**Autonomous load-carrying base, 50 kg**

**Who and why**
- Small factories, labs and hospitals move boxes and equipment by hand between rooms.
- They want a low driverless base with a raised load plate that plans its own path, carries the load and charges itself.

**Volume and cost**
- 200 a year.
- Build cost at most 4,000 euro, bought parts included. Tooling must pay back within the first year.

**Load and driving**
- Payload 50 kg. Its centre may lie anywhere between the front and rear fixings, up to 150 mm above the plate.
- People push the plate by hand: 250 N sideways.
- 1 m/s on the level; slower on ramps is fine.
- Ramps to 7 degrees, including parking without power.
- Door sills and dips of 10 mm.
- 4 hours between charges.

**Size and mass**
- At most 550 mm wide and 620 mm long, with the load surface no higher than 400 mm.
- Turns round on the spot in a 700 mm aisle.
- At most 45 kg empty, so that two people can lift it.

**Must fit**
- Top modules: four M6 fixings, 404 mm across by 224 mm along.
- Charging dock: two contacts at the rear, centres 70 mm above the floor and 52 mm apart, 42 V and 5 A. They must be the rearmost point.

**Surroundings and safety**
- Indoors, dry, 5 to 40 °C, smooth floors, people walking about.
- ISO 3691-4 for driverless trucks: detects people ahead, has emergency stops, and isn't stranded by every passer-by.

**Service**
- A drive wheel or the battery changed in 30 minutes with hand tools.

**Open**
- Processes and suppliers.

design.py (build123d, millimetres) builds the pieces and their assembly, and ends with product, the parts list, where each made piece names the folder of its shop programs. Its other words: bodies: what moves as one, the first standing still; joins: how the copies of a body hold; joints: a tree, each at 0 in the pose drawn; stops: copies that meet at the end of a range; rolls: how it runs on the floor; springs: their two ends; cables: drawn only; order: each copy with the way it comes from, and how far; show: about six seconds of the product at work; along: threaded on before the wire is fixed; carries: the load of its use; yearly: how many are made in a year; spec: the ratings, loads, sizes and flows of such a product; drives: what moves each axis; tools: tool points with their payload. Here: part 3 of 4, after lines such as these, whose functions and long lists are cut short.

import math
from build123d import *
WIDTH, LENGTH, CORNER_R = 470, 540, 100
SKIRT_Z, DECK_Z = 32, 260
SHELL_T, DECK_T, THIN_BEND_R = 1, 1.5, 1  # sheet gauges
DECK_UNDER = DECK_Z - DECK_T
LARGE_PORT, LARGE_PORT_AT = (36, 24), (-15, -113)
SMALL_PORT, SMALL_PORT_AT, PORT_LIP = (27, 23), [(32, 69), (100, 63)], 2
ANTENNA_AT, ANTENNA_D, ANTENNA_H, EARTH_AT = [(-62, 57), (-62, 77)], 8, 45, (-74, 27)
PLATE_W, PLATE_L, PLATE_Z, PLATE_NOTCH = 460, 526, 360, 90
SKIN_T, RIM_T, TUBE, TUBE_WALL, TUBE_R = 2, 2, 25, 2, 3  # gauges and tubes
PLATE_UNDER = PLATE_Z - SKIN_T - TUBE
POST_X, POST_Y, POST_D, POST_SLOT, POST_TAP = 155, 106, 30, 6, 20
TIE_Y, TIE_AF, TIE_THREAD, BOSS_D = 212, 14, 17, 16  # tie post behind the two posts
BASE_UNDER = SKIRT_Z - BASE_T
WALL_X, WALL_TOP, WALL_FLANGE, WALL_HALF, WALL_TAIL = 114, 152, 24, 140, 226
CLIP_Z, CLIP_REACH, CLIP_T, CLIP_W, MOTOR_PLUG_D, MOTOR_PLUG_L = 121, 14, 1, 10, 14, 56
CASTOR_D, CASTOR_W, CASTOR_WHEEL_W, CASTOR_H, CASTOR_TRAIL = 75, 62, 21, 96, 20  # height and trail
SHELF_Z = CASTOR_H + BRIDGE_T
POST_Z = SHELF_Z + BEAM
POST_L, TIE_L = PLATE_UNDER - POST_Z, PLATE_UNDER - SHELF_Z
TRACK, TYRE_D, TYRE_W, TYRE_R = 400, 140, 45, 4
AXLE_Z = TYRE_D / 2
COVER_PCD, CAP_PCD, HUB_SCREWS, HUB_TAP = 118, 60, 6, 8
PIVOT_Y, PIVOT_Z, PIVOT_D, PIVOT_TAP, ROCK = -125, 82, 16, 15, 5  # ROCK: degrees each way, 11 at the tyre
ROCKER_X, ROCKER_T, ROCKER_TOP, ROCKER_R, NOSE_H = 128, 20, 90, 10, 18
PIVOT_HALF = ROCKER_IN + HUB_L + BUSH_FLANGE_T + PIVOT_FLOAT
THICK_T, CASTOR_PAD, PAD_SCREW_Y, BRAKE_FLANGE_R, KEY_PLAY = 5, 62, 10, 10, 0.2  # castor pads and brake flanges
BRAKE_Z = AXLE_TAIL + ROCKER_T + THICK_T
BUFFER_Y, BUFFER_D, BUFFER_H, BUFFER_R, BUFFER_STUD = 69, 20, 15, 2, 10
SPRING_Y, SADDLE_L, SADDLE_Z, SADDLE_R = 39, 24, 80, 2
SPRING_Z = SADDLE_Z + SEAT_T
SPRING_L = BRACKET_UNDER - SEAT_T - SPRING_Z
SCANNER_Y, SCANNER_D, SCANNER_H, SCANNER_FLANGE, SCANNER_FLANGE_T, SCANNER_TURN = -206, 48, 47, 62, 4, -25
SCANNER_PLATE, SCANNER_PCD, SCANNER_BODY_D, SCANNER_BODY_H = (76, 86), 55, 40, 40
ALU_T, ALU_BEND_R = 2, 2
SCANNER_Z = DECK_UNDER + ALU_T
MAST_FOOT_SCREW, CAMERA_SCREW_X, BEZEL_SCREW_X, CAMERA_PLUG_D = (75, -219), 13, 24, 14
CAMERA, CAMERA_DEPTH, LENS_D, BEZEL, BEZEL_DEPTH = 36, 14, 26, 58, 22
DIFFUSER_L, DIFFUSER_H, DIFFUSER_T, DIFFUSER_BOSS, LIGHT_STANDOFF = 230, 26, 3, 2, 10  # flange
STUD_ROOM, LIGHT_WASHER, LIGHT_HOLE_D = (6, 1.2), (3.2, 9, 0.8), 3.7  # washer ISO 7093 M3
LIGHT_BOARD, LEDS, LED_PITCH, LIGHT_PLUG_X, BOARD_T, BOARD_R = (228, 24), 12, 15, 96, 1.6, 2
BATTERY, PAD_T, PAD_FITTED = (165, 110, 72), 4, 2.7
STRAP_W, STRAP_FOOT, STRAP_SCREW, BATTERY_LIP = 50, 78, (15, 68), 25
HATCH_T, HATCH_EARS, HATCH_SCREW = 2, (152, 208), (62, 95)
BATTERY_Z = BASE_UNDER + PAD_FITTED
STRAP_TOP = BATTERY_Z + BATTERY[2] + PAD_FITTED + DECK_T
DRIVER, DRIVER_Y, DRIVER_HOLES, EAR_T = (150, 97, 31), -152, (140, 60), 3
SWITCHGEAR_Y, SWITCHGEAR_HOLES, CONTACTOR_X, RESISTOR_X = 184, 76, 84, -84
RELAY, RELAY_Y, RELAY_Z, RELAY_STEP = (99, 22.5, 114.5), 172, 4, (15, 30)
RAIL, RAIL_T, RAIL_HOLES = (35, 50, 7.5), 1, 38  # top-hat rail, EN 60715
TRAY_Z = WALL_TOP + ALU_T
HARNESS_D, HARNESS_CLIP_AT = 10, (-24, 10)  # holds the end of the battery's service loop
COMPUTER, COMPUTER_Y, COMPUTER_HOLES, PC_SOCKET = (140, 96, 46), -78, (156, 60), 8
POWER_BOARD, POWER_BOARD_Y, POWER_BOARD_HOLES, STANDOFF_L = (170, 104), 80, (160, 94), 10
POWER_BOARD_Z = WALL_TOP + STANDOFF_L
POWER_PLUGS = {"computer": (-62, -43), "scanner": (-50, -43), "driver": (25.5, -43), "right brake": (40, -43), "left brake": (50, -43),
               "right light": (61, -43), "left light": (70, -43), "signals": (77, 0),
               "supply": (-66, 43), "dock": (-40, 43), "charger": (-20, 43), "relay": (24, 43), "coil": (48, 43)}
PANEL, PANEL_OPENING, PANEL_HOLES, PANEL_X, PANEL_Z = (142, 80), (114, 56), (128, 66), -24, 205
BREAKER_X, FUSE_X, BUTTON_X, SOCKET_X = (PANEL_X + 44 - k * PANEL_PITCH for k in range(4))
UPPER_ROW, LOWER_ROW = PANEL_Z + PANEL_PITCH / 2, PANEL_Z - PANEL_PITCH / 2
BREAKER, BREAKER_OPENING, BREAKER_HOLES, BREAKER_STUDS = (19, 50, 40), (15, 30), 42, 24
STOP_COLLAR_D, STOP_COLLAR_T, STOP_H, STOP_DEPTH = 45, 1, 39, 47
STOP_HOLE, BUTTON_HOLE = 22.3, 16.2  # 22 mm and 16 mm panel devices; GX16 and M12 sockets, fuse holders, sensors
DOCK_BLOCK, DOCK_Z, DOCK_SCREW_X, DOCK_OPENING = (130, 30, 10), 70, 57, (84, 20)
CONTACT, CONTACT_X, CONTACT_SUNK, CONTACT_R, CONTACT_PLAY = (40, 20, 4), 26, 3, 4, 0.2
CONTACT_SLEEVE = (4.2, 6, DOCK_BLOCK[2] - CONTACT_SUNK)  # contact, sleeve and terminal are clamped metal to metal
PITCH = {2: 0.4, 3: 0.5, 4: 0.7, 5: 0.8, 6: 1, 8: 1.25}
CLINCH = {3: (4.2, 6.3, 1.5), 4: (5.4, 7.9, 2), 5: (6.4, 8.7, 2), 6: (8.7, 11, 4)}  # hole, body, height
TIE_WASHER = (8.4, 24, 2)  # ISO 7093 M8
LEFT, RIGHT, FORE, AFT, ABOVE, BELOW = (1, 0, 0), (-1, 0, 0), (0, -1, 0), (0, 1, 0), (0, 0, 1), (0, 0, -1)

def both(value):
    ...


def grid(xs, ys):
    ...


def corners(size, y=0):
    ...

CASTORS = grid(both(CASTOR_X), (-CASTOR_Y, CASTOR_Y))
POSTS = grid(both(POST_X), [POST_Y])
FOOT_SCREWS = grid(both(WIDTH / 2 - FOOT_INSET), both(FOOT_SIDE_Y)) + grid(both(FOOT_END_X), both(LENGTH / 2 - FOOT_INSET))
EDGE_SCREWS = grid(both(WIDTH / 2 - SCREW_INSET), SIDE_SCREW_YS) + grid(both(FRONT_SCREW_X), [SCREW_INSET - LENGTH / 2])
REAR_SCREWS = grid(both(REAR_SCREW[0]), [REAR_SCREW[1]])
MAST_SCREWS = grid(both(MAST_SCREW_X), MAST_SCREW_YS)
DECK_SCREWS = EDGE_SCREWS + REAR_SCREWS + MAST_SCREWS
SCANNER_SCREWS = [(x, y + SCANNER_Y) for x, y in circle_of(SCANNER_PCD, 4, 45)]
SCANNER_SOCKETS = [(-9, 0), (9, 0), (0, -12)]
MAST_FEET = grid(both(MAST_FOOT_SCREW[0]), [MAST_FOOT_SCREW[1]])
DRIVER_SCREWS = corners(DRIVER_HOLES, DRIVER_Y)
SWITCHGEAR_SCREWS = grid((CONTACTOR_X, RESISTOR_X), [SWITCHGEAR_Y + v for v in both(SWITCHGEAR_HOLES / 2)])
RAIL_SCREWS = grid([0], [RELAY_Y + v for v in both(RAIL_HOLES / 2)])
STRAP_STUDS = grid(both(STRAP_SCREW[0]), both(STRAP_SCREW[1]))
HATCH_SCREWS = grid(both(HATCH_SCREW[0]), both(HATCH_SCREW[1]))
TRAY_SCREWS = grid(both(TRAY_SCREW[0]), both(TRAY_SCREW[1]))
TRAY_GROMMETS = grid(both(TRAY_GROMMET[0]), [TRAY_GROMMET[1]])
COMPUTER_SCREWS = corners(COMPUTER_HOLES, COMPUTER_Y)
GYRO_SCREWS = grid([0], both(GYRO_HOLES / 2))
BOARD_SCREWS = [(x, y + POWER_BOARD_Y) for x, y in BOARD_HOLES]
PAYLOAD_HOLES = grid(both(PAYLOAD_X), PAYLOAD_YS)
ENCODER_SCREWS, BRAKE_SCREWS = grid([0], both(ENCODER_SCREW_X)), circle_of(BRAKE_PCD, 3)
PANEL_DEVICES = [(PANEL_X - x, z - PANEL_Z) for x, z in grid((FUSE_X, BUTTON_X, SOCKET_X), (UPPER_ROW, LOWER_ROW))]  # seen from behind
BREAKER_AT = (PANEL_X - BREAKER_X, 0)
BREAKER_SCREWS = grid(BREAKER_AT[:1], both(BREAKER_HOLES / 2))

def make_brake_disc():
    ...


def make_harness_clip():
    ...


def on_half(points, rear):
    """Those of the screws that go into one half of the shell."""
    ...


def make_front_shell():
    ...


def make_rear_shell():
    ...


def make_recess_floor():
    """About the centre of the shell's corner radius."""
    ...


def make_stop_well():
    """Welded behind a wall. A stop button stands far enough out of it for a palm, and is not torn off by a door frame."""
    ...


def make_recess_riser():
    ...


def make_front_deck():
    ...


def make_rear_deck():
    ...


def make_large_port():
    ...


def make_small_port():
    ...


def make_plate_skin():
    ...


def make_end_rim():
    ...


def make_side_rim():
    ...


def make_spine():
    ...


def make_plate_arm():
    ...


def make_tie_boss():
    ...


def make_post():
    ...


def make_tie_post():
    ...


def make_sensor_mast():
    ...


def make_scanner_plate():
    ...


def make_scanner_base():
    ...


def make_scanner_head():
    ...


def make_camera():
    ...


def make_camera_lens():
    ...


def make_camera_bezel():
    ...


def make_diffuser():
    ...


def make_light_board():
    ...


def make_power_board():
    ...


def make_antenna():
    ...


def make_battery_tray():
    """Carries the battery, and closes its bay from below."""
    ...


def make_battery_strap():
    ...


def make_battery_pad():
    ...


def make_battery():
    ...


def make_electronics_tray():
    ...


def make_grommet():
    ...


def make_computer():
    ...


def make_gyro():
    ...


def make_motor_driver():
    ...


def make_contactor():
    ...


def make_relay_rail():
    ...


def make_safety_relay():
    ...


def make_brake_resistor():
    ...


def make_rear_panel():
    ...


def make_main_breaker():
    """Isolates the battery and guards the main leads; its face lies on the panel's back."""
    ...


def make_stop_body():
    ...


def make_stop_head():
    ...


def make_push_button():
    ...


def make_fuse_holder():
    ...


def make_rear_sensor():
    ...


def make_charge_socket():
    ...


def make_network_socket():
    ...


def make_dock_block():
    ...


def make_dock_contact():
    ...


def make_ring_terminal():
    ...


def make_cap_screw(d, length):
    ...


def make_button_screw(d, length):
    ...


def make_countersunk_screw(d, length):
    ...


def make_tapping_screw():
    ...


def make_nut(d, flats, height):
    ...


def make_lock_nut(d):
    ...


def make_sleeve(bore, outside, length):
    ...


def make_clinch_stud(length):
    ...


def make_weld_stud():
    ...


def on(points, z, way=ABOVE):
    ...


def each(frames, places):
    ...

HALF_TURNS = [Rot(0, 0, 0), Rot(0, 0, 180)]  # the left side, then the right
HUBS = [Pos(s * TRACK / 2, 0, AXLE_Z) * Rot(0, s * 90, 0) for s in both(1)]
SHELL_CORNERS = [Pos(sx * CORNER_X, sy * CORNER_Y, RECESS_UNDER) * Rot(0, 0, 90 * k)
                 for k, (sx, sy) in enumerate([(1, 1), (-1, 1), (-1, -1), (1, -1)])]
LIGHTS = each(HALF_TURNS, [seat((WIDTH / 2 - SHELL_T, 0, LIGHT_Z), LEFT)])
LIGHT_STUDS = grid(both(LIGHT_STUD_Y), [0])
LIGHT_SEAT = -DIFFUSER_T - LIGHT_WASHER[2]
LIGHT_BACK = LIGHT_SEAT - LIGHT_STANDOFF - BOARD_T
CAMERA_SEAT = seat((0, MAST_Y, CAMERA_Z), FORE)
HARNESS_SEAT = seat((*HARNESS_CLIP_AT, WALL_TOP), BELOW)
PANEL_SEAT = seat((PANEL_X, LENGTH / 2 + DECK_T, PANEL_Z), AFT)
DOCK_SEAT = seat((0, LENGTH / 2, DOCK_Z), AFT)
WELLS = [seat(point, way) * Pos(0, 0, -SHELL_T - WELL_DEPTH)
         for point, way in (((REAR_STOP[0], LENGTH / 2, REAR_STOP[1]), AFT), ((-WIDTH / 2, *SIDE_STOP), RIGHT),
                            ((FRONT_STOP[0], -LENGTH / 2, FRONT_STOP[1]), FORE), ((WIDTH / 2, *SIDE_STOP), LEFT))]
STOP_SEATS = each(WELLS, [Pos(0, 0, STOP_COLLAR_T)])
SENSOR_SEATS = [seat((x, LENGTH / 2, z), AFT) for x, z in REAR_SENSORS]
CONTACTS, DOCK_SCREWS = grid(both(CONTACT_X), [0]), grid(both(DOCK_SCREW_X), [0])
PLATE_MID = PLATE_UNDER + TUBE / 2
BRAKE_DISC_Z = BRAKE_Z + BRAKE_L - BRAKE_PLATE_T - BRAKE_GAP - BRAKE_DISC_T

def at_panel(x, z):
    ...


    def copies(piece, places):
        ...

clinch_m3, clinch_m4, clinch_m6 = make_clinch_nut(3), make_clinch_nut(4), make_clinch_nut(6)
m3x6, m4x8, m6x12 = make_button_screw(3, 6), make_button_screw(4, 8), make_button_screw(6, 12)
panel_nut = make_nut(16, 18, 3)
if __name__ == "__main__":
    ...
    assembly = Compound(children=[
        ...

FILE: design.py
        *copies(make_brake_disc(), each(HUBS, [Pos(0, 0, BRAKE_DISC_Z)])),  # Brake disc
        *copies(make_countersunk_screw(4, 12), each(HUBS, on(BRAKE_SCREWS, BRAKE_Z - THICK_T + 0.1, BELOW))),  # Brake screw

        Pos(0, 0, BASE_UNDER - HATCH_T) * make_battery_tray(),  # Battery tray-1
        *copies(make_clinch_stud(12), on(STRAP_STUDS, BASE_UNDER - HATCH_T)),  # Strap stud
        *copies(clinch_m4, on(HATCH_SCREWS, SKIRT_Z)),  # Hatch nut
        *copies(m4x8, on(HATCH_SCREWS, BASE_UNDER - HATCH_T, BELOW)),  # Hatch screw
        *copies(make_battery_pad(), on(grid(both(STRAP_W), [0]), BASE_UNDER) + on([(0, 0)], STRAP_TOP - DECK_T - PAD_T)),  # Battery pad
        Pos(0, 0, BATTERY_Z) * make_battery(),  # Battery-1
        Location() * make_battery_strap(),  # Battery strap-1
        *copies(make_lock_nut(5), on(STRAP_STUDS, BASE_UNDER + DECK_T)),  # Strap nut
        Pos(0, DRIVER_Y, SHELF_Z) * make_motor_driver(),  # Motor driver-1
        Pos(CONTACTOR_X, SWITCHGEAR_Y, SHELF_Z) * make_contactor(),  # Contactor-1
        Pos(RESISTOR_X, SWITCHGEAR_Y, SHELF_Z) * make_brake_resistor(),  # Brake resistor-1
        *copies(make_button_screw(4, 10), on(DRIVER_SCREWS + SWITCHGEAR_SCREWS, SHELF_Z + EAR_T)),  # Shelf screw
        Pos(0, RELAY_Y, SHELF_Z) * make_relay_rail(),  # Relay rail-1
        *copies(m4x8, on(RAIL_SCREWS, SHELF_Z + RAIL_T)),  # Rail screw
        Pos(0, RELAY_Y, SHELF_Z) * make_safety_relay(),  # Safety relay-1

        Pos(0, 0, WALL_TOP) * make_electronics_tray(),  # Electronics tray-1
        *copies(make_grommet(), on(TRAY_GROMMETS, TRAY_Z)),  # Grommet
        *copies(clinch_m4, on(COMPUTER_SCREWS, WALL_TOP, BELOW)),  # Computer nut
        *copies(clinch_m3, on(GYRO_SCREWS, WALL_TOP, BELOW)),  # Gyro nut
        *copies(make_sleeve(3, CLINCH[3][0], STANDOFF_L), on(BOARD_SCREWS, WALL_TOP)),  # Board standoff
        Pos(0, COMPUTER_Y, TRAY_Z) * make_computer(),  # Computer-1
        *copies(m4x8, on(COMPUTER_SCREWS, TRAY_Z + EAR_T)),  # Computer screw
        Pos(0, 0, TRAY_Z) * make_gyro(),  # Gyro-1
        *copies(make_button_screw(3, 8), on(GYRO_SCREWS, TRAY_Z + EAR_T)),  # Gyro screw
        Pos(0, POWER_BOARD_Y, POWER_BOARD_Z) * make_power_board(),  # Power board-1
        *copies(m3x6, on(BOARD_SCREWS, POWER_BOARD_Z + BOARD_T)),  # Board screw
        *copies(m4x8, on(TRAY_SCREWS, TRAY_Z)),  # Tray screw
        *copies(clinch_m4, on([HARNESS_CLIP_AT], TRAY_Z)),  # Harness nut
        HARNESS_SEAT * make_harness_clip(),  # Harness clip-1
        HARNESS_SEAT * Pos(0, 0, 2 * CLIP_T) * m4x8,  # Harness screw-1

        Location() * make_sensor_mast(),  # Sensor mast-1
        *copies(clinch_m3, on(MAST_SCREWS + SCANNER_SCREWS, DECK_UNDER - ALU_T, BELOW)),  # Mast nut
        *copies(m4x8, on(MAST_FEET, SHELF_Z + ALU_T)),  # Mast screw
        Pos(0, SCANNER_Y, DECK_UNDER) * make_scanner_plate(),  # Scanner plate-1
        Pos(0, SCANNER_Y, SCANNER_Z) * make_scanner_base(),  # Scanner base-1
        Pos(0, SCANNER_Y, SCANNER_Z + SCANNER_FLANGE_T + 0.2) * Rot(0, 0, SCANNER_TURN) * make_scanner_head(),  # Scanner head-1
        *copies(make_button_screw(3, 10), on(SCANNER_SCREWS, SCANNER_Z + SCANNER_FLANGE_T)),  # Scanner screw
        CAMERA_SEAT * make_camera(),  # Camera-1
        CAMERA_SEAT * Pos(0, 0, BEZEL_DEPTH - 2) * make_camera_lens(),  # Camera lens-1
        *copies(m3x6, each([CAMERA_SEAT], on(grid(both(CAMERA_SCREW_X), [0]), -ALU_T, BELOW))),  # Camera screw
        CAMERA_SEAT * make_camera_bezel(),  # Camera bezel-1
        *copies(make_tapping_screw(), each([CAMERA_SEAT], on(grid(both(BEZEL_SCREW_X), [0]), -ALU_T, BELOW))),  # Bezel screw

        Location() * make_front_shell(),  # Front shell-1
        HALF_TURNS[1] * make_rear_shell(),  # Rear shell-1
        *copies(make_recess_floor(), SHELL_CORNERS),  # Recess floor
        *copies(make_stop_well(), WELLS),  # Stop well
        *copies(make_recess_riser(), SHELL_CORNERS),  # Recess riser
        *copies(clinch_m3, on(EDGE_SCREWS + REAR_SCREWS, DECK_UNDER - SHELL_T, BELOW)),  # Deck nut
        *copies(clinch_m4, on(FOOT_SCREWS, SKIRT_Z + SHELL_T)),  # Foot nut
        *copies(m4x8, on(FOOT_SCREWS, BASE_UNDER, BELOW)),  # Foot screw
        *copies(make_weld_stud(), each(LIGHTS, on(LIGHT_STUDS, 0, BELOW))),  # Light stud
        *copies(make_diffuser(), LIGHTS),  # Diffuser
        *copies(make_sleeve(*LIGHT_WASHER), each(LIGHTS, on(LIGHT_STUDS, -DIFFUSER_T, BELOW))),  # Light washer
        *copies(make_nut(3, 5.5, LIGHT_STANDOFF), each(LIGHTS, on(LIGHT_STUDS, LIGHT_SEAT, BELOW))),  # Light standoff
        *copies(make_light_board(), each(LIGHTS, [Pos(0, 0, LIGHT_BACK)])),  # Light board
        *copies(m3x6, each(LIGHTS, on(LIGHT_STUDS, LIGHT_BACK, BELOW))),  # Light screw

        PANEL_SEAT * make_rear_panel(),  # Rear panel-1
        *copies(clinch_m3, each([PANEL_SEAT], on(corners(PANEL_HOLES), -DECK_T - SHELL_T, BELOW))),  # Panel nut
        *copies(m3x6, each([PANEL_SEAT], on(corners(PANEL_HOLES), 0))),  # Panel screw
        PANEL_SEAT * Pos(*BREAKER_AT, -DECK_T) * make_main_breaker(),  # Main breaker-1
        *copies(m3x6, each([PANEL_SEAT], on(BREAKER_SCREWS, 0))),  # Breaker screw
        *copies(make_fuse_holder(), at_panel(FUSE_X, UPPER_ROW)),  # Charge fuse
        *copies(make_fuse_holder(), at_panel(FUSE_X, LOWER_ROW)),  # Supply fuse
        *copies(make_push_button(), at_panel(BUTTON_X, LOWER_ROW)),  # Power button
        *copies(make_push_button(), at_panel(BUTTON_X, UPPER_ROW)),  # Reset button
        *copies(make_charge_socket(), at_panel(SOCKET_X, LOWER_ROW)),  # Charge socket
        *copies(make_network_socket(), at_panel(SOCKET_X, UPPER_ROW)),  # Network socket
        *copies(panel_nut, each([PANEL_SEAT], on(PANEL_DEVICES, -DECK_T, BELOW))),  # Device nut
        *copies(make_sleeve(STOP_HOLE, STOP_COLLAR_D, STOP_COLLAR_T), WELLS),  # Stop collar
        *copies(make_stop_body(), STOP_SEATS),  # Emergency stop body
        *copies(make_stop_head(), STOP_SEATS),  # Emergency stop head
        *copies(make_nut(22, 27, 6), each(WELLS, on([(0, 0)], -SHELL_T, BELOW))),  # Emergency stop nut
        *copies(make_rear_sensor(), SENSOR_SEATS[:2]),  # Sonar
        SENSOR_SEATS[2] * make_rear_sensor(),  # Dock receiver-1
        *copies(panel_nut, each(SENSOR_SEATS, on([(0, 0)], -SHELL_T, BELOW))),  # Sensor nut
        DOCK_SEAT * make_dock_block(),  # Dock block-1

        *copies(clinch_m4, each([DOCK_SEAT], on(DOCK_SCREWS, -SHELL_T, BELOW))),  # Dock nut
        *copies(make_cap_screw(4, 10), each([DOCK_SEAT], on(DOCK_SCREWS, DOCK_BLOCK[2] - 4))),  # Dock screw
        *copies(make_sleeve(*CONTACT_SLEEVE), each([DOCK_SEAT], on(CONTACTS, 0))),  # Contact sleeve
        *copies(make_dock_contact(), each([DOCK_SEAT], on(CONTACTS, DOCK_BLOCK[2] - CONTACT_SUNK))),  # Dock contact
        *copies(make_countersunk_screw(4, 20), each([DOCK_SEAT], on(CONTACTS, DOCK_BLOCK[2] - CONTACT_SUNK + CONTACT[2] - 0.1))),  # Contact screw
        *copies(make_ring_terminal(), each([DOCK_SEAT], each(HALF_TURNS, on([(-CONTACT_X, 0)], 0, BELOW)))),  # Ring terminal
        *copies(make_lock_nut(4), each([DOCK_SEAT], on(CONTACTS, -0.8, BELOW))),  # Contact nut

        Location() * make_front_deck(),  # Front deck-1
        Location() * make_rear_deck(),  # Rear deck-1
        *copies(m3x6, on(DECK_SCREWS, DECK_Z)),  # Deck screw
        *copies(make_large_port(), on([LARGE_PORT_AT], DECK_Z)),  # Large port grommet
        *copies(make_small_port(), on(SMALL_PORT_AT, DECK_Z)),  # Small port grommet
        *copies(make_antenna(), on(ANTENNA_AT, DECK_Z)),  # Antenna
        *copies(make_nut(6.35, 8, 2), on(ANTENNA_AT, DECK_UNDER, BELOW)),  # Antenna nut
        *copies(make_button_screw(3, 8), on([EARTH_AT], DECK_Z)),  # Earth screw
        *copies(make_lock_nut(3), on([EARTH_AT], DECK_UNDER, BELOW)),  # Earth nut

        *copies(make_post(), on(POSTS, POST_Z)),  # Post
        *copies(make_cap_screw(8, 45), on(POSTS, SHELF_Z, BELOW)),  # Post screw
        Pos(0, TIE_Y, SHELF_Z) * make_tie_post(),  # Tie post-1
        *copies(make_sleeve(*TIE_WASHER), on([(0, TIE_Y)], CASTOR_H, BELOW)),  # Tie washer
        *copies(make_lock_nut(8), on([(0, TIE_Y)], CASTOR_H - TIE_WASHER[2], BELOW)),  # Tie nut
        Pos(0, 0, PLATE_Z - SKIN_T) * make_plate_skin(),  # Plate skin-1
        *copies(make_end_rim(), each(HALF_TURNS, [Pos(0, 0, PLATE_UNDER)])),  # End rim
        *copies(make_side_rim(), each(HALF_TURNS, [Pos(0, 0, PLATE_UNDER)])),  # Side rim
        Pos(0, 0, PLATE_MID) * make_spine(),  # Spine-1
        *copies(make_plate_arm(), each([Pos(0, y, PLATE_MID) for y in both(POST_Y)], HALF_TURNS)),  # Plate arm
        Pos(0, TIE_Y, PLATE_UNDER) * make_tie_boss(),  # Tie boss-1
        *copies(clinch_m6, on(PAYLOAD_HOLES, PLATE_Z - SKIN_T, BELOW)),  # Payload nut
        *copies(make_cap_screw(6, 16), on(POSTS, PLATE_UNDER + TUBE_WALL)),  # Plate screw
    ])


# ================================================================ the product
SIDES = list(enumerate(("left", "right"), 1))
CASTOR_NAMES = ["front left", "rear left", "front right", "rear right"]
WHITE, BLACK, ZINC, ALU, DARK = "#e9ebee paint", "black paint", "zinc steel", "aluminium", "blackened steel"
BLACK_ALU, GREY_ALU = "#131417 anodised aluminium", "#4c4e52 anodised aluminium"
DC01, S235, AL5052, AL6061 = "steel DC01", "mild steel S235", "aluminium 5052-H32", "aluminium 6061-T6"


def named(piece, count, block=1):
    """The names of a piece's copies; with block, of that run of count copies."""
    return [f"{piece}-{(block - 1) * count + k + 1}" for k in range(count)]


def made(name, material, finish, **more):
    return {name: {"folder": name.lower().replace(" ", "_"), "material": material, "finish": finish, **more}}


def bought(name, sold_as, material, finish, grams, **more):
    return {name: {"bought": sold_as, "material": material, "finish": finish, "grams": grams, **more}}


def standard(sold_as, *names, **more):
    return {name: {"bought": sold_as, **more} for name in names}


def threads(male, d, points, start, end, pitch=None):
    return [{"male": male, "d": d, "pitch": pitch or PITCH[d], "from": [x, y, start], "to": [x, y, end]} for x, y in points]


def joined(kind, firsts, second):
    seconds = second if isinstance(second, list) else [second] * len(firsts)
    return [[a, b, kind] for a, b in zip(firsts, seconds)]


def put(names, way=None, travel=30, **more):
    names = [names] if isinstance(names, str) else names
    return {"put": names, **({"from": list(way), "travel": travel} if way else {}), **more}


def group(name, *steps):
    return {"group": name, "steps": list(steps)}


def back(way):
    return tuple(-v for v in way)


def lead(d, colour, start, *points, end, body="frame"):
    """A cable through points, leaving along start and arriving along end; a point may name its body first."""
    spots = [(p[0], Vector(p[1:])) if isinstance(p[0], str) else (body, Vector(p)) for p in points]
    legs = [(b[1] - a[1]).normalized() for a, b in zip(spots, spots[1:])]
    ways = [Vector(start), *((a + b).normalized() for a, b in zip(legs, legs[1:])), Vector(end)]
    return {"d": d, "finish": f"{colour} plastic", "through": [[name, list(p), list(w)] for (name, p), w in zip(spots, ways)]}


def plug(name):
    x, y = POWER_PLUGS[name]
    return (x, POWER_BOARD_Y + y, POWER_BOARD_Z + BOARD_T + 8)


def over(name, height, ahead=0, aside=0):
    x, y, z = plug(name)
    return (x + aside, y + ahead, z + height)


def in_hub(s, x, y, z):
    """A point of a hub motor, on the left (s = 1) or the right."""
    return tuple((HUBS[s < 0] * Pos(x, y, z)).position)


def in_half(piece, points, rear):
    """The copies of a piece, one at each point, that sit in one half of the shell."""
    return [name for name, point in zip(named(piece, len(points)), points) if on_half([point], rear)]


MOTOR = "outer-rotor frameless motor 112 x 28, 27 slots, 30 poles, 36 V, 8.5 N m, with Hall board"
CASTOR = "AGV castor with two 75 mm wheels, ball-race swivel on a 60 mm plate, 75 kg"
SCANNER = ("905 nm laser scanner with its brushless motor, 270 degrees, 20 m, two contacts opened by its protective field, "
           "two field sets chosen by Ethernet, 12 V 3 W")
STOP = "compact emergency stop switch, 22 mm, twist release, two NC contacts in its body"
CAMERA_UNIT, CENTRE = "range camera, USB, 5 V 2 W", [(0, 0)]
BRAKE = "slim spring-applied brake 100 x 20, 7 N m, released by 24 V 14 W, disc for a 36 mm hexagon"
PANEL_THREAD = threads(True, 16, CENTRE, 0, -15, 1)

PIECES = {
    **made("Base plate", S235, BLACK),
    **made("Front bridge", S235, BLACK), **made("Rear bridge", S235, BLACK), **made("Side wall", S235, BLACK),
    **made("Post beam", S235, BLACK), **made("Post boss", S235, BLACK), **made("Upper bracket", S235, ZINC),
    **made("Pivot cheek", S235, BLACK), **made("Wheel spring", "spring steel", ZINC),
    **made("Spring seat", "free-cutting steel 11SMnPb30", ZINC),
    **made("Rocker", AL6061, ALU), **made("Pivot hub", S235, ZINC), **made("Pivot shaft", "steel C45", DARK),
    **made("Castor pad", S235, ZINC), **made("Clamp cap", S235, ZINC), **made("Brake flange", S235, ZINC),
    **made("Axle", "alloy steel 42CrMo4", DARK),
    **made("Rim", AL6061, GREY_ALU), **made("Tyre", "rubber NR", "#303134 rubber"),
    **made("Motor cover", AL6061, GREY_ALU), **made("Bearing cap", AL6061, BLACK_ALU),
    **made("Battery tray", DC01, ZINC), **made("Battery strap", DC01, ZINC), **made("Battery pad", "foam", "black foam"),
    **made("Electronics tray", AL5052, ALU), **made("Power board", "FR4", "green"), **made("Light board", "FR4", "white"),
    **made("Sensor mast", AL5052, BLACK_ALU), **made("Scanner plate", AL5052, BLACK_ALU),
    **made("Camera bezel", "PA12", "#12303e plastic"), **made("Diffuser", "acrylic", "#2fe6f5 plastic"),
    **made("Front shell", DC01, WHITE), **made("Rear shell", DC01, WHITE), **made("Recess floor", DC01, WHITE),
    **made("Stop well", DC01, WHITE), **made("Recess riser", DC01, WHITE),
    **made("Front deck", DC01, WHITE), **made("Rear deck", DC01, WHITE),
    **made("Rear panel", DC01, WHITE), **made("Dock block", "acetal (POM)", "black plastic"),
    **made("Dock contact", "brass C260", "nickel"), **made("Post", "aluminium 6063-T6", BLACK_ALU),
    **made("Tie post", "free-cutting steel 11SMnPb30", ZINC,
           threads=threads(True, 8, CENTRE, -2, -TIE_THREAD) + threads(True, 8, CENTRE, TIE_L + 2, TIE_L + TIE_THREAD)),
    **made("Plate skin", DC01, WHITE), **made("End rim", S235, WHITE), **made("Side rim", S235, WHITE),
    **made("Spine", S235, WHITE), **made("Plate arm", S235, WHITE),
    **made("Tie boss", S235, WHITE, threads=threads(False, 8, CENTRE, 0, TUBE)),

    **bought("Castor mount", CASTOR, ZINC, ZINC, 116), **bought("Castor fork", CASTOR, "PA6", "#2a2b2e plastic", 67),
    **bought("Castor wheel", CASTOR, "PA6", "#3c3e44 plastic", 51),
    **bought("Bush", "flanged composite bush 16 x 18 x 12, flange 24", S235, "bronze", 6.3),
    **bought("Buffer", "rubber buffer 20 x 15, one stud M6 x 10", "rubber", "black rubber", 11,
             threads=threads(True, 6, CENTRE, 0, -BUFFER_STUD)),
    **bought("Stator core", "stator of " + MOTOR, "electrical steel M400-50A", "grey steel", 880),
    **bought("Stator winding", "stator of " + MOTOR, "copper", "copper", 340),
    **bought("Hall board", "stator of " + MOTOR, "FR4", "green", 5),
    **bought("Magnet ring", "rotor of " + MOTOR, S235, "nickel", 410),
    **bought("Brake body", BRAKE, S235, ZINC, 700, threads=threads(False, 4, BRAKE_SCREWS, 0, 9)),
    **bought("Brake disc", BRAKE, "phenolic laminate", "#4a4238 plastic", 33),
    **standard("BEARING 6003", "Bearing inner ring", "Bearing outer ring"),
    **bought("Shaft seal", "rotary shaft seal 17 x 30 x 7, type A, nbr", "rubber", "black rubber", 7),
    **bought("Lead bush", "nylon insulating bush for an 8.5 mm hole, bore 7.2", "PA6", "white plastic", 0.2),
    **bought("Lead tie", "cable tie 2.5 x 100", "PA6", "white plastic", 0.2),
    **bought("Cable boot", "rubber cable grommet for an 8.5 mm bore, 7.5 mm cable", "rubber", "black rubber", 0.5),
    **bought("Motor plug", "keyed in-line hybrid connector, 3 pins of 30 A and 10 signal pins", "PA6", "black plastic", 16),
    **bought("Encoder", "on-axis magnetic encoder module 16, single turn, 14 bit, 5 V", "FR4", "green", 2),
    **standard("MAGNET 6x2.5", "Encoder magnet"),
    **bought("Battery", "lithium-ion pack 37 V 10 Ah, 40 A, with fuse, protection board, thermistor and CAN", "PVC", "#1d5fc4 plastic", 2300),
    **bought("Motor driver", "servo driver for two hub motors, 24 to 48 V, 15 A, 30 A peak a channel, CAN, 24 V logic supply, "
             "quick-stop and safe-torque-off inputs", ALU, BLACK_ALU, 430),
    **bought("Contactor", "DC contactor 48 V 50 A with mirror contact, coil 24 V 3 W", "PA6-GF30", "black plastic", 130),
    **bought("Safety relay", "safety relay 24 V 2 W with two two-channel inputs, one with monitored reset and one with automatic restart, "
             "feedback loop, two instant and two delayed force-guided contacts", "PA6", "yellow plastic", 200),
    **bought("Relay rail", "top-hat rail 35 x 7.5, 50 long", DC01, ZINC, 17),
    **bought("Main breaker", "DC circuit breaker and isolator switch with rocker, 30 A 80 V", "PA6-GF30", "black plastic", 65,
             threads=threads(False, 3, grid([0], both(BREAKER_HOLES / 2)), 0, -6)),
    **bought("Supply fuse", "panel fuse holder, 16 mm, with fuse 6.3 x 32, 5 A 125 V DC", "PA6", "black plastic", 14, threads=PANEL_THREAD),
    **bought("Charge fuse", "panel fuse holder, 16 mm, with fuse 6.3 x 32, 8 A 125 V DC", "PA6", "black plastic", 14, threads=PANEL_THREAD),
    **bought("Sonar", "ultrasonic range sensor, 16 mm, 0.03 to 2 m, CAN, 12 V 0.3 W", "ABS", "black plastic", 12, threads=PANEL_THREAD),
    **bought("Dock receiver", "infrared docking sensor, 16 mm, CAN, 12 V 0.2 W", "ABS", "#3a1016 plastic", 10, threads=PANEL_THREAD),
    **bought("Brake resistor", "braking resistor 10 ohm 100 W, aluminium housed", ALU, "#c9a43c anodised aluminium", 110),
    **bought("Computer", "fanless computer with 32 GB drive, CAN, digital inputs and outputs and dual-band wireless, 12 V 15 W", ALU,
             "#3a3d42 anodised aluminium", 650),
    **bought("Gyro", "gyro and accelerometer module, USB, 5 V", ALU, "#c05a1a anodised aluminium", 30),
    **bought("Grommet", "rubber grommet for a 30 mm hole, 30 x 24, 2 mm panel", "rubber", "black rubber", 3),
    **bought("Large port grommet", "membrane grommet for a 36 x 24 opening", "rubber", "black rubber", 2),
    **bought("Small port grommet", "membrane grommet for a 27 x 23 opening", "rubber", "black rubber", 2),
    **bought("Scanner base", SCANNER, ALU, "#0d2f9e anodised aluminium", 120), **bought("Scanner head", SCANNER, "PC", "#0b45d8 plastic", 60),
    **bought("Camera", CAMERA_UNIT, ALU, "#1a6f96 anodised aluminium", 45, threads=threads(False, 3, grid(both(CAMERA_SCREW_X), [0]), 0, 6)),
    **bought("Camera lens", CAMERA_UNIT, "glass", "#7fe3f7 plastic", 2),
    **bought("Antenna", "dual-band stub antenna, SMA bulkhead", "ABS", "#5b646b plastic", 6, threads=threads(True, 6.35, CENTRE, 0, -9, 0.706)),
    **bought("Antenna nut", "SMA panel nut 1/4-36", "brass", "brass", 0.5, threads=threads(False, 6.35, CENTRE, 0, 2, 0.706)),
    **bought("Emergency stop body", STOP, "PA6", "black plastic", 42, threads=threads(True, 22, CENTRE, 0, -13, 1.5)),
    **bought("Emergency stop head", STOP, "PA6", "red plastic", 14),
    **bought("Emergency stop nut", "panel nut M22 x 1.5", "PA6", "grey plastic", 4, threads=threads(False, 22, CENTRE, 0, 6, 1.5)),
    **bought("Stop collar", "yellow ring 45 for a 22 mm emergency stop", "ABS", "yellow plastic", 1.3),
    **bought("Power button", "latching power switch, stainless, 16 mm, 48 V 5 A", "stainless steel 304", "stainless steel", 16,
             threads=PANEL_THREAD),
    **bought("Reset button", "momentary reset switch, stainless, 16 mm, 24 V 2 A", "stainless steel 304", "stainless steel", 16,
             threads=PANEL_THREAD),
    **bought("Charge socket", "GX16 panel socket, 3 pins, 7 A", "zinc", "nickel", 12, threads=PANEL_THREAD),
    **bought("Network socket", "M12 D panel socket, 4 pins, Ethernet", "brass", "nickel", 21, threads=PANEL_THREAD),
    **bought("Device nut", "panel nut M16 x 1", "brass", "nickel", 2.4, threads=threads(False, 16, CENTRE, 0, 3, 1)),
    **bought("Sensor nut", "panel nut M16 x 1", "brass", "nickel", 2.4, threads=threads(False, 16, CENTRE, 0, 3, 1)),
    **bought("Shaft spacer", "steel round spacer M6 x 30, plain, outside 12", ZINC, ZINC, 19),
    **bought("End washer", "large or penny washer M6, 25 x 1.5, zinc steel", ZINC, ZINC, 5.4),
    **bought("Contact sleeve", "brass round spacer M4 x 7, plain, outside 6", "brass", "brass", 0.8),
    **bought("Cable clip", "nylon P-clip for a 14 mm cable, M4", "PA6", "black plastic", 1),
    **bought("Harness clip", "nylon P-clip for a 10 mm cable, M4", "PA6", "black plastic", 0.8),
    **bought("Light washer", "large or penny washer ISO7093 M3, 9 x 0.8, zinc steel", ZINC, ZINC, 0.35),
    **bought("Tie washer", "large or penny washer ISO7093 M8, 24 x 2, zinc steel", ZINC, ZINC, 6.2),
    **bought("Ring terminal", "ring terminal M4, 1.5 mm2", "copper", "tin", 1),
    **bought("Light stud", "weld stud M3 x 8, ISO 13918 PT", S235, "copper plated steel", 0.4, threads=threads(True, 3, CENTRE, 2, 8)),
    **bought("Light standoff", "hexagon standoff M3 x 10, female-female", "brass", "brass", 1.8,
             threads=threads(False, 3, CENTRE, 0, LIGHT_STANDOFF)),

    **standard("STUD M5x12", "Castor stud", "Strap stud"), **standard("STUD M5x15", "Pad stud"), **standard("STANDOFF M3x10", "Board standoff"),
    **standard("CLINCH M3", "Gyro nut", "Mast nut", "Deck nut", "Panel nut"),
    **standard("CLINCH M4", "Shelf nut", "Tray nut", "Computer nut", "Foot nut", "Dock nut", "Hatch nut", "Clip nut", "Harness nut"),
    **standard("CLINCH M5", "Seat nut"), **standard("CLINCH M6", "Bracket nut", "Payload nut"),
    **standard("ISO10511 M3", "Earth nut"), **standard("ISO10511 M4", "Contact nut"),
    **standard("ISO7040 M5", "Castor nut", "Strap nut"), **standard("ISO7040 M8", "Tie nut"), **standard("ISO7089 M16", "Thrust washer"),
    **standard("ISO7380 M3x6", "Board screw", "Camera screw", "Light screw", "Panel screw", "Breaker screw", "Deck screw", finish=DARK),
    **standard("ISO7380 M3x8", "Gyro screw", "Earth screw", finish=DARK),
    **standard("ISO7380 M3x10", "Cover screw", "Scanner screw", finish=DARK),
    **standard("ISO7380 M4x8", "Computer screw", "Tray screw", "Mast screw", "Foot screw", "Hatch screw", "Clip screw", "Rail screw",
               "Harness screw"),
    **standard("ISO7380 M4x10", "Shelf screw"), **standard("ISO7380 M5x16", "Seat screw"),
    **standard("ISO7380 M6x12", "Pivot screw", "Bracket screw"),
    **standard("ISO4762 M2x6", "Encoder screw"), **standard("ISO4762 M4x10", "Dock screw"),
    **standard("ISO4762 M6x25", "Clamp screw"), **standard("ISO4762 M6x50", "Shaft screw"),
    **standard("ISO4762 M6x16", "Plate screw", finish=DARK), **standard("ISO4762 M8x45", "Post screw"),
    **standard("ISO10642 M3x8", "Cap screw", finish=DARK), **standard("ISO10642 M4x20", "Contact screw"),
    **standard("ISO10642 M4x12", "Brake screw"), **standard("ISO10642 M5x16", "Pad screw"),
    **standard("TAPPING 2.9x9.5", "Bezel screw"),
}

BODIES = {"frame": ["Base plate-1"], "scanner head": ["Scanner head-1"]}
JOINTS = [{"name": "scanner", "type": "hinge", "on": "frame", "moves": "scanner head", "at": [0, SCANNER_Y, SCANNER_Z], "axis": ABOVE}]
STOP_BUTTONS = [(1, "rear", AFT), (2, "right", RIGHT), (3, "front", FORE), (4, "left", LEFT)]
for (n, name, out), place in zip(STOP_BUTTONS, STOP_SEATS):
    BODIES[f"{name} stop head"] = [f"Emergency stop head-{n}"]
    JOINTS.append({"name": f"{name} stop button", "type": "slide", "on": "frame", "moves": f"{name} stop head", "at": list(place.position),
                   "axis": back(out), "range": [0, 5], "holds_by": [f"Emergency stop head-{n}", f"Emergency stop body-{n}"]})
STOPS, SPRINGS, HUB_JOINS, DRIVE_STEPS = [], [], [], []
for n, side in SIDES:
    out = LEFT if n == 1 else RIGHT
    s, rocker, wheel = out[0], f"{side} rocker", f"{side} wheel"
    inner_rings, outer_rings = named("Bearing inner ring", 2, n), named("Bearing outer ring", 2, n)
    bushes, buffers, brake = named("Bush", 2, n), named("Buffer", 2, n), [f"Brake body-{n}", f"Brake disc-{n}"]
    seats, seat_screws = named("Spring seat", 2, n), named("Seat screw", 2, n)
    stator = [f"Stator core-{n}", f"Stator winding-{n}", f"Hall board-{n}"]
    BODIES[rocker] = [f"{piece}-{n}" for piece in ("Rocker", "Pivot hub", "Castor pad", "Clamp cap", "Axle", "Encoder", "Lead bush", "Lead tie",
                                                  "Cable boot", "Brake flange", "Brake body")]
    BODIES[rocker] += [*stator, *bushes, *buffers, *inner_rings, *named("Clamp screw", 2, n), *named("Encoder screw", 2, n),
                       *named("Brake screw", 3, n), *named("Pad stud", 4, n), *named("Pad screw", 2, n), f"Castor mount-{2 * n - 1}",
                       *named("Castor nut", 4, 2 * n - 1), seats[0], seat_screws[0]]
    BODIES[wheel] = [f"{piece}-{n}" for piece in ("Rim", "Tyre", "Magnet ring", "Motor cover", "Shaft seal", "Bearing cap", "Encoder magnet",
                                                 "Brake disc")]
    BODIES[wheel] += outer_rings + named("Cover screw", HUB_SCREWS, n) + named("Cap screw", HUB_SCREWS, n)
    JOINTS += [{"name": f"{side} suspension", "type": "hinge", "on": "frame", "moves": rocker, "at": [s * ROCKER_X, PIVOT_Y, PIVOT_Z],
                "axis": LEFT, "range": [-ROCK, ROCK], "holds_by": "load"},  # a balance: the floor under wheel and castor sets it
               {"name": wheel, "type": "hinge", "on": rocker, "moves": wheel, "at": [s * TRACK / 2, 0, AXLE_Z], "axis": LEFT}]
    STOPS += [{"joint": f"{side} suspension", "at": ROCK, "between": [buffers[0], f"Upper bracket-{n}"]},
              {"joint": f"{side} suspension", "at": -ROCK, "between": [buffers[1], "Base plate-1"]}]
    SPRINGS.append({"copy": f"Wheel spring-{n}", "from": [rocker, [s * ROCKER_X, SPRING_Y, SPRING_Z]],
                    "to": ["frame", [s * ROCKER_X, SPRING_Y, SPRING_Z + SPRING_L]]})
    HUB_JOINS += joined("press", bushes, f"Pivot hub-{n}") + joined("press", outer_rings, [f"Motor cover-{n}", f"Bearing cap-{n}"])
    HUB_JOINS += [[f"Pivot hub-{n}", f"Rocker-{n}", "press"], [f"Lead tie-{n}", stator[0], "tie"], [f"Motor plug-{n}", f"Cable clip-{n}", "clamp"]]
    HUB_JOINS += joined("glue", [f"Lead bush-{n}", f"Cable boot-{n}"], f"Axle-{n}")  # set in silicone with the leads
    HUB_JOINS += [[stator[0], f"Axle-{n}", "press"], [f"Shaft seal-{n}", f"Motor cover-{n}", "press"], [f"Tyre-{n}", f"Rim-{n}", "overmould"],
                  [f"Magnet ring-{n}", f"Rim-{n}", "glue"], [f"Encoder magnet-{n}", f"Bearing cap-{n}", "glue"], [stator[2], stator[1], "glue"]]
    DRIVE_STEPS += [
        group(f"{side} cover", put(f"Motor cover-{n}"), put(f"Shaft seal-{n}", back(out), 15), put([inner_rings[0], outer_rings[0]], out, 15)),
        group(f"{side} rotor", put(f"Rim-{n}"), put(f"Tyre-{n}", in_place="poured"), put(f"Magnet ring-{n}", back(out), 50)),
        group(f"{side} cap", put(f"Bearing cap-{n}"), put(f"Encoder magnet-{n}", back(out), 25),
              put([inner_rings[1], outer_rings[1]], back(out), 15)),
        group(f"{side} brake", put(brake), put(f"Brake flange-{n}", back(out), 10), put(named("Brake screw", 3, n), back(out), 15)),
        group(f"{side} motor", put(f"Axle-{n}"), put(f"Lead bush-{n}", AFT, 10), put(f"Cable boot-{n}", back(out), 10),
              put(stator, out, 50), put(f"Lead tie-{n}", in_place="tied"), put(f"Encoder-{n}", out, 10), put(named("Encoder screw", 2, n), out, 12),
              put(f"@{side} cover", back(out), 70), put(f"@{side} rotor", out, 60), put(named("Cover screw", HUB_SCREWS, n), back(out), 15),
              put(f"@{side} cap", out, 25), put(named("Cap screw", HUB_SCREWS, n), out, 15), put(f"@{side} brake", back(out), 55)),
        group(f"{side} pad", put(f"Castor pad-{n}"), put(named("Pad stud", 4, n), ABOVE, 20)),
        group(f"{side} arm", put(f"Rocker-{n}"), put(f"Pivot hub-{n}", out, 25), put(bushes[0], out, 15), put(bushes[1], back(out), 15),
              put(buffers[0], ABOVE, 15), put(buffers[1], BELOW, 15), put(f"@{side} pad", BELOW, 10), put(named("Pad screw", 2, n), BELOW, 20),
              put(seats[0], ABOVE, 15), put(seat_screws[0], ABOVE, 20)),
        group(f"{side} bracket", put(f"Upper bracket-{n}"), put(f"Seat nut-{n}", ABOVE, 5), put(seats[1], BELOW, 10), put(seat_screws[1], BELOW, 20)),
        group(f"{side} plug", put(f"Motor plug-{n}"), put(f"Cable clip-{n}", FORE, 40))]
for n, (name, (x, y)) in enumerate(zip(CASTOR_NAMES, CASTORS), 1):
    BODIES[f"{name} fork"] = [f"Castor fork-{n}"]
    JOINTS.append({"name": f"{name} swivel", "type": "hinge", "on": "frame" if y > 0 else f"{name.split()[1]} rocker", "moves": f"{name} fork",
                   "at": [x, y, CASTOR_H], "axis": ABOVE})
    for k, copy in enumerate(named("Castor wheel", 2, n), 1):
        BODIES[f"{name} roller {k}"] = [copy]
        JOINTS.append({"name": f"{name} roller {k}", "type": "hinge", "on": f"{name} fork", "moves": f"{name} roller {k}",
                       "at": [x, y - CASTOR_TRAIL, CASTOR_D / 2], "axis": LEFT})

BRIDGES, WALLS, SHELLS = ["Front bridge-1", "Rear bridge-1"], named("Side wall", 2), ["Front shell-1", "Rear shell-1"]
CORNER_SHELLS = [SHELLS[1], SHELLS[1], SHELLS[0], SHELLS[0]]
BASES, CHEEKS, STOP_WELLS = ["Base plate-2", "Base plate-1"], named("Pivot cheek", 2), named("Stop well", 4)
HATCH_NUTS = [["Hatch nut-2", "Hatch nut-4"], ["Hatch nut-1", "Hatch nut-3"]]
FLOORS, RIMS = named("Recess floor", 4), named("End rim", 2) + named("Side rim", 2)
DECK_NUTS = [in_half("Deck nut", EDGE_SCREWS + REAR_SCREWS, rear) for rear in (False, True)]
FOOT_NUTS = [in_half("Foot nut", FOOT_SCREWS, rear) for rear in (False, True)]

JOINS = [
    # frame: MIG stitch welds; shell and plate: unbroken TIG seams, ground flush outside; studs: capacitor discharge
    *joined("weld", BRIDGES, BASES), *[[wall, piece, "weld"] for wall in WALLS for piece in BRIDGES + BASES], *joined("weld", CHEEKS, BRIDGES[0]),
    *joined("weld", WALLS + BRIDGES[1:] + named("Post boss", 2), "Post beam-1"),
    [*SHELLS, "weld"], *joined("weld", FLOORS, CORNER_SHELLS), *joined("weld", STOP_WELLS, [SHELLS[1]] * 2 + [SHELLS[0]] * 2),
    *joined("weld", named("Recess riser", 4), FLOORS), *joined("weld", named("Recess riser", 4), CORNER_SHELLS),
    *[[end, side, "weld"] for end in RIMS[:2] for side in RIMS[2:]],
    *joined("weld", named("Light stud", 4), [SHELLS[0]] * 2 + [SHELLS[1]] * 2),
    *joined("weld", named("Plate arm", 4) + RIMS[:2] + ["Tie boss-1"], "Spine-1"),
    *joined("weld", RIMS + named("Plate arm", 4) + ["Spine-1"], "Plate skin-1"),
    # self-clinching fasteners hold by the sheet's metal, which is pressed into their undercut
    *joined("press", HATCH_NUTS[0], BASES[0]), *joined("press", HATCH_NUTS[1], BASES[1]), *joined("press", named("Clip nut", 2), WALLS),
    *joined("press", named("Seat nut", 2), named("Upper bracket", 2)), ["Harness nut-1", "Electronics tray-1", "press"],
    *joined("press", named("Strap stud", 4), "Battery tray-1"), *joined("press", named("Pad stud", 8), sorted(named("Castor pad", 2) * 4)),
    *joined("press", named("Castor stud", 8), BRIDGES[1]), *joined("press", named("Shelf nut", 12), [BRIDGES[0]] * 6 + [BRIDGES[1]] * 6),
    *joined("press", named("Tray nut", 4), sorted(WALLS * 2)), *joined("press", named("Bracket nut", 4), sorted(WALLS * 2)),
    *joined("press", named("Computer nut", 4) + named("Gyro nut", 2) + named("Board standoff", 6), "Electronics tray-1"),
    *joined("press", named("Mast nut", 8), "Sensor mast-1"), *joined("press", DECK_NUTS[0] + FOOT_NUTS[0], SHELLS[0]),
    *joined("press", DECK_NUTS[1] + FOOT_NUTS[1], SHELLS[1]), *joined("press", named("Panel nut", 4) + named("Dock nut", 2), SHELLS[1]),
    *joined("press", named("Payload nut", 4), "Plate skin-1"), ["Safety relay-1", "Relay rail-1", "snap"],
    *joined("glue", named("Battery pad", 3), ["Battery tray-1"] * 2 + ["Battery strap-1"]),  # self-adhesive
    # screws of the hubs, rockers, posts and hatch have threadlocker, and the hubs' flanges sealant; neither is listed
    *HUB_JOINS,
]

ORDER = [
    group("front bridge", put(BRIDGES[0]), put(named("Shelf nut", 6), BELOW, 5), put(CHEEKS[0], LEFT, 10), put(CHEEKS[1], RIGHT, 10)),
    group("rear bridge", put(BRIDGES[1]), put(named("Castor stud", 8), ABOVE, 15), put(named("Shelf nut", 6, 2), BELOW, 5)),
    *[group(f"{end} base", put(base), put(nuts, ABOVE, 5), put(f"@{end} bridge", ABOVE, 20))
      for end, base, nuts in zip(("front", "rear"), BASES, HATCH_NUTS)],
    group("beam", put("Post beam-1"), put(named("Post boss", 2), ABOVE, 35)),
    *[group(f"{side} wall", put(f"Side wall-{n}"), put(named("Tray nut", 2, n), BELOW, 5),
            put(named("Bracket nut", 2, n), (RIGHT, LEFT)[n - 1], 8), put(f"Clip nut-{n}", (LEFT, RIGHT)[n - 1], 5)) for n, side in SIDES],
    put("@rear base"), put("@beam", ABOVE, 20), put(["@left wall", "@right wall"], ABOVE, 80), put("@front base", BELOW, 80),

    *DRIVE_STEPS,
    put("Pivot shaft-1", LEFT, 2 * PIVOT_HALF), put("Shaft spacer-1", path=[[0, 0, -25], [0, -42, 0], [0, 0, -45]]),
    put("Shaft screw-1", AFT, 55),
    *[put(names, (LEFT, RIGHT)[n - 1], travel) for n, side in SIDES for names, travel in (
        (f"Thrust washer-{n}", 45), (f"@{side} arm", 125), (f"End washer-{n}", 10), (f"Pivot screw-{n}", 15))],
    put(named("Wheel spring", 2), ABOVE, 20), put(["@left bracket", "@right bracket"], ABOVE, 40),
    *[put(named("Bracket screw", 2, n), (LEFT, RIGHT)[n - 1], 15) for n, side in SIDES],
    *[step for n, name in enumerate(CASTOR_NAMES, 1) for step in (
        put([f"Castor mount-{n}", f"Castor fork-{n}", *named("Castor wheel", 2, n)], BELOW, 100), put(named("Castor nut", 4, n), BELOW, 9))],
    put(["@left motor", "@right motor"], BELOW, 150), put(named("Clamp cap", 2), BELOW, 45), put(named("Clamp screw", 4), BELOW, 55),
    *[put(name, (RIGHT, LEFT)[n - 1], 20) for n, side in SIDES for name in (f"@{side} plug", f"Clip screw-{n}")],
    put(["Motor driver-1", "Contactor-1", "Brake resistor-1", "Relay rail-1"], ABOVE, 60),
    put(named("Shelf screw", 8) + named("Rail screw", 2), ABOVE, 15), put("Safety relay-1", ABOVE, 60),
    group("camera", put(["Camera-1", "Camera lens-1"])),
    group("mast", put("Sensor mast-1"), put(named("Mast nut", 8), BELOW, 5), put("@camera", FORE), put(named("Camera screw", 2), AFT, 10),
          put("Camera bezel-1", FORE), put(named("Bezel screw", 2), AFT, 15), put("Scanner plate-1", ABOVE, 10),
          put(["Scanner base-1", "Scanner head-1"], ABOVE, 50), put(named("Scanner screw", 4), ABOVE, 15)),
    put("@mast", ABOVE, 70), put(named("Mast screw", 2), ABOVE, 15),
    group("tray", put("Electronics tray-1"), put(named("Computer nut", 4) + named("Gyro nut", 2) + named("Board standoff", 6), BELOW, 12),
          put("Harness nut-1", ABOVE, 5), put("Harness clip-1", BELOW, 10), put("Harness screw-1", BELOW, 10),
          put(named("Grommet", 2), ABOVE, 10), put(["Computer-1", "Gyro-1", "Power board-1"], ABOVE, 20),
          put(named("Computer screw", 4) + named("Gyro screw", 2) + named("Board screw", 6), ABOVE, 15)),
    put("@tray", ABOVE, 120), put(named("Tray screw", 4), ABOVE, 15),
    put(named("Post", 2), ABOVE, 70), put(named("Post screw", 2), BELOW, 120),

    *[group(f"{end} half", put(piece), put(deck_nuts, BELOW, 8), put(foot_nuts, ABOVE, 8))
      for end, piece, deck_nuts, foot_nuts in zip(("front", "rear"), SHELLS, DECK_NUTS, FOOT_NUTS)],
    group("dock", put("Dock block-1"), put(named("Contact sleeve", 2), AFT, 15), put(named("Dock contact", 2), AFT, 10),
          put(named("Contact screw", 2), AFT, 25), put(named("Ring terminal", 2), FORE, 15), put(named("Contact nut", 2), FORE, 15)),
    group("shell", put("@rear half"), put(named("Panel nut", 4) + named("Dock nut", 2), FORE, 5), put("@front half", ABOVE, 240),
          *[put(f"Stop well-{n}", back(out), 35) for n, name, out in STOP_BUTTONS],
          put(FLOORS, ABOVE), put(named("Recess riser", 4), ABOVE),
          *[put(named("Light stud", 2, n), (RIGHT, LEFT)[n - 1], 30) for n, side in SIDES],
          *[put(named(piece, count, n), (RIGHT, LEFT)[n - 1], 20) for n, side in SIDES
            for piece, count in (("Diffuser", 1), ("Light washer", 2), ("Light standoff", 2), ("Light board", 1), ("Light screw", 2))],
          put("@dock", AFT, 20), put(named("Dock screw", 2), AFT, 15),
          put(named("Sonar", 2) + ["Dock receiver-1"], AFT, 30), put(named("Sensor nut", 3), FORE, 30),
          *[step for n, name, out in STOP_BUTTONS for step in (
              put(f"Stop collar-{n}", out, 35), put([f"Emergency stop body-{n}", f"Emergency stop head-{n}"], out, 80),
              put(f"Emergency stop nut-{n}", back(out), 55))]),
    put("@shell", ABOVE, 320), put(named("Foot screw", 8), BELOW, 15),
    group("panel", put("Rear panel-1"),
          put(["Charge fuse-1", "Supply fuse-1", "Power button-1", "Reset button-1", "Charge socket-1", "Network socket-1"], AFT, 45),
          put(named("Device nut", len(PANEL_DEVICES)), FORE, 45), put("Main breaker-1", FORE, 15), put(named("Breaker screw", 2), AFT, 10)),
    put("@panel", AFT, 60), put(named("Panel screw", 4), AFT, 10),
    group("front deck", put("Front deck-1"), put("Large port grommet-1", ABOVE, 10)),
    group("rear deck", put("Rear deck-1"), put(named("Small port grommet", 2) + named("Antenna", 2) + ["Earth screw-1"], ABOVE, 15),
          put(named("Antenna nut", 2) + ["Earth nut-1"], BELOW, 15)),
    put(["@front deck", "@rear deck"], ABOVE, 100), put(named("Deck screw", len(DECK_SCREWS)), ABOVE, 10),

    group("skin", put("Plate skin-1"), put(named("Payload nut", 4), BELOW, 8)),
    group("ribs", put("Spine-1"), put("Tie boss-1", ABOVE), put(["Plate arm-1", "Plate arm-3"], LEFT, 10),
          put(["Plate arm-2", "Plate arm-4"], RIGHT, 10)),
    group("load plate", put("@skin"), put("@ribs", BELOW), put(RIMS[:2], BELOW), put(RIMS[2:], BELOW), put("Tie post-1", BELOW, 20)),
    put("@load plate", ABOVE, 260), put(named("Plate screw", 2), ABOVE, 45), put("Tie washer-1", BELOW, 80), put("Tie nut-1", BELOW, 80),

    group("strap", put("Battery strap-1"), put("Battery pad-3", BELOW, 85)),
    group("battery", put("Battery tray-1"), put(named("Strap stud", 4), BELOW, 15), put(named("Battery pad", 2), ABOVE, 30),
          put("Battery-1", ABOVE, 30), put("@strap", ABOVE, 90), put(named("Strap nut", 4), ABOVE, 15)),
    put("@battery", BELOW, 120), put(named("Hatch screw", 4), BELOW, 15),
]

# Rails: 37 V (30 to 42) from the battery -> 30 A breaker, which also isolates it -> contactor -> motor driver, all on 6 mm2.
#        From the breaker, on 6 mm2 up to their fuses: 5 A fuse -> power button -> power board, and the 8 A charge fuse.
#        12 V 3 A from the power board: computer (which feeds camera, gyro and rear sensors), scanner and light boards.
#        24 V 2 A from the power board: safety relay, brakes, contactor coil and the driver's logic, so that the encoders stay on.
#        42 V 5 A from the dock contacts or the charge socket, through the board's diodes and the charge fuse, back to the battery.
# Wheel motors (8.5 A rated, 26 A peak, on 1.5 mm2), Hall boards and encoders: one hybrid cable each, by the motor plug and the axle.
# Brakes: a lead each from the power board; they hold whenever they have no current. Braking resistor: the driver's chopper output.
# Stop circuit: the two NC contacts of each of the four stop buttons lie in series in the two channels of the safety relay's
#        first input; the left button is wired by way of the front one to the right one.
#        The contacts of the scanner's protective field have a lead of their own to its second; either input stops it.
#        The field lies across the front, 600 wide and 750 deep. Only while the base keeps to 0.3 m/s or less does the computer
#        choose the short one, 150 deep; without its word the scanner goes back to the long one.
#        The instant contacts open the driver's quick-stop input, so that it brakes the wheels, and the precharge.
#        After 1 s the delayed ones drop the contactor, the driver's enable and the brakes.
#        After a stop button or switching on, the relay restarts only when the reset button is pressed and let go; after the field
#        alone, by itself once that has been clear for 2 s (ISO 3691-4). Both need the contactor's mirror contact closed.
# Start: the computer closes the board's arming relay, which enables the driver and charges its bus through a 0.1 A PTC fuse and
#        100 ohm. It then closes the contactor and releases the brakes, or disarms if the bus has not come up in 2 s.
#        A charger's plug in the charge socket holds precharge, enable and contactor off and the brakes on, whatever the computer asks.
# Computer: CAN to the driver, the battery and the rear sensors; Ethernet to the scanner and the network socket; USB to camera and gyro;
#        coax to the antennas; outputs for arming, contactor, brakes and each light; inputs for stop, dock contact and charger.
# Battery: its leads lie in service loops on top of it, so that it is plugged in 150 below its place and then lifted in.
DRIVER_FACE, DRIVER_PLUG_Z = DRIVER_Y + DRIVER[1] / 2 + 8, SHELF_Z + 20
PC_FRONT, PC_BACK, PC_PLUG_Z, PC_IO_Z = COMPUTER_Y - COMPUTER[1] / 2, COMPUTER_Y + COMPUTER[1] / 2, TRAY_Z + 20, TRAY_Z + 31
SOCKET_Z, PANEL_IN, SENSOR_Y = BATTERY_Z + BATTERY[2] + 7, LENGTH / 2 + DECK_T, LENGTH / 2 - 24
STUD_Y, LINE_Z, LOAD_Z = LENGTH / 2 - BREAKER[2] - 7, PANEL_Z - BREAKER_STUDS / 2, PANEL_Z + BREAKER_STUDS / 2
RELAY_PLUG_X, RELAY_PLUG_Z = (RELAY[0] - RELAY_STEP[0]) / 2, SHELF_Z + RELAY_Z + RELAY[2] - RELAY_STEP[1]
COIL_Y, COIL_Z, USB_PLUG = SWITCHGEAR_Y + 27, SHELF_Z + 22, 23
FUSE_END, BUTTON_END, SOCKET_END = PANEL_IN - 38, PANEL_IN - 26, PANEL_IN - 15
STOP_ENDS = [tuple((place * Pos(u, 0, -STOP_DEPTH)).position) for place in STOP_SEATS for u in both(5)]
SCANNER_ENDS = [(x, y + SCANNER_Y, SCANNER_Z - SCANNER_BODY_H) for x, y in SCANNER_SOCKETS]
IN_HARNESS_CLIP = (HARNESS_SEAT * Pos(0, CLIP_REACH, HARNESS_D / 2 + CLIP_T)).position
SERVICE_LOOP = [((55, 34, SOCKET_Z + 1), FORE), ((57, -18, 112), FORE), ((25, -52, 114.5), RIGHT), ((-32, -54, 116), (-1, 0, 0.1)),
                ((-58, -29, 130), (0, 1, 0.5)), (IN_HARNESS_CLIP - Vector(CLIP_W / 2 + 2, 0, 0), LEFT), (IN_HARNESS_CLIP + Vector(CLIP_W / 2, 0, 0), LEFT)]

def battery_lead(d, colour, aside, above, *points, end):
    """One of three leads that run side by side through the service loop and the harness clip, and on through points."""
    loop = []
    for point, way in SERVICE_LOOP:
        frame = Plane(point, x_dir=Vector(ABOVE).cross(Vector(way)), z_dir=way)
        loop.append(["frame", list(frame.from_local_coords((aside, above))), list(frame.z_dir)])
    cable = lead(d, colour, LEFT, loop[-1][1], *points, end=end)
    return {**cable, "through": loop[:-1] + cable["through"]}


CABLES = [
    battery_lead(4.5, "red", 2.4, 1, (22, 12, 146), (48, 58, 145), (57, 106, 143), (57, 148, 144), (60, 184, 158), (50, 214, 184),
                 (BREAKER_X + 5, STUD_Y, LINE_Z), end=RIGHT),
    battery_lead(4.5, "black", -2.4, 1, (3, -26, 144), (-2, -62, 129), (-4, DRIVER_FACE, DRIVER_PLUG_Z), end=FORE),
    battery_lead(3, "black", 0, -2.4, (0, 18, 140), (-18, 70, 144), (-56, 106, 141), (-70, 130, 141), (-78, 158, 160), (-74, 146, 185),
                 over("supply", 0, 3), end=BELOW),
    lead(3, "green", ABOVE, (-55, 40, BATTERY_Z + BATTERY[2] + 8), (-34, 59, 129), (7, 66, 117), (29, 40, 118), (10, 18, 117), (-37, 19, 123),
         (-61, 6, 138), (-68, 3, 157), (-55, -1, 186), (-32, -8, 187), (-25, PC_BACK, PC_IO_Z), end=FORE),
    lead(4.5, "red", LEFT, (BREAKER_X + 5, STUD_Y, LOAD_Z), (56, 216, 210), (71, 196, 182), (CONTACTOR_X - 11, SWITCHGEAR_Y, SHELF_Z + 44), end=BELOW),
    lead(4.5, "red", FORE, (CONTACTOR_X + 11, SWITCHGEAR_Y - 3, SHELF_Z + 41), (82, 120, 140), (64, 58, 137), (28, -10, 133),
         (4, DRIVER_FACE, DRIVER_PLUG_Z), end=FORE),
    *[lead(4.5, "red", way, (BREAKER_X - 4, STUD_Y - 1, z), (FUSE_X + 6, FUSE_END + 4, row), end=way)
      for z, row in ((LOAD_Z + 2, UPPER_ROW), (LOAD_Z - 3, LOWER_ROW + 4)) for way in [(FUSE_X + 10 - BREAKER_X, FUSE_END + 5 - STUD_Y, row - z)]],
    lead(3, "red", FORE, (FUSE_X - 2, FUSE_END, LOWER_ROW), (-17.5, 223, LOWER_ROW), (BUTTON_X + 5, FUSE_END - 7, LOWER_ROW),
         (BUTTON_X + 3, BUTTON_END, LOWER_ROW), end=AFT),
    lead(3, "red", FORE, (BUTTON_X - 3, BUTTON_END, LOWER_ROW), (-46, 220, 188), (-62, 196, 186), (-72, 150, 196), over("supply", 0, -3, -2),
         end=BELOW),
    lead(3, "red", FORE, (FUSE_X - 3, FUSE_END, UPPER_ROW), (-17, 212, 225), (-27, 175, 230), (-52, 132, 208), over("supply", 0, -3, 2), end=BELOW),
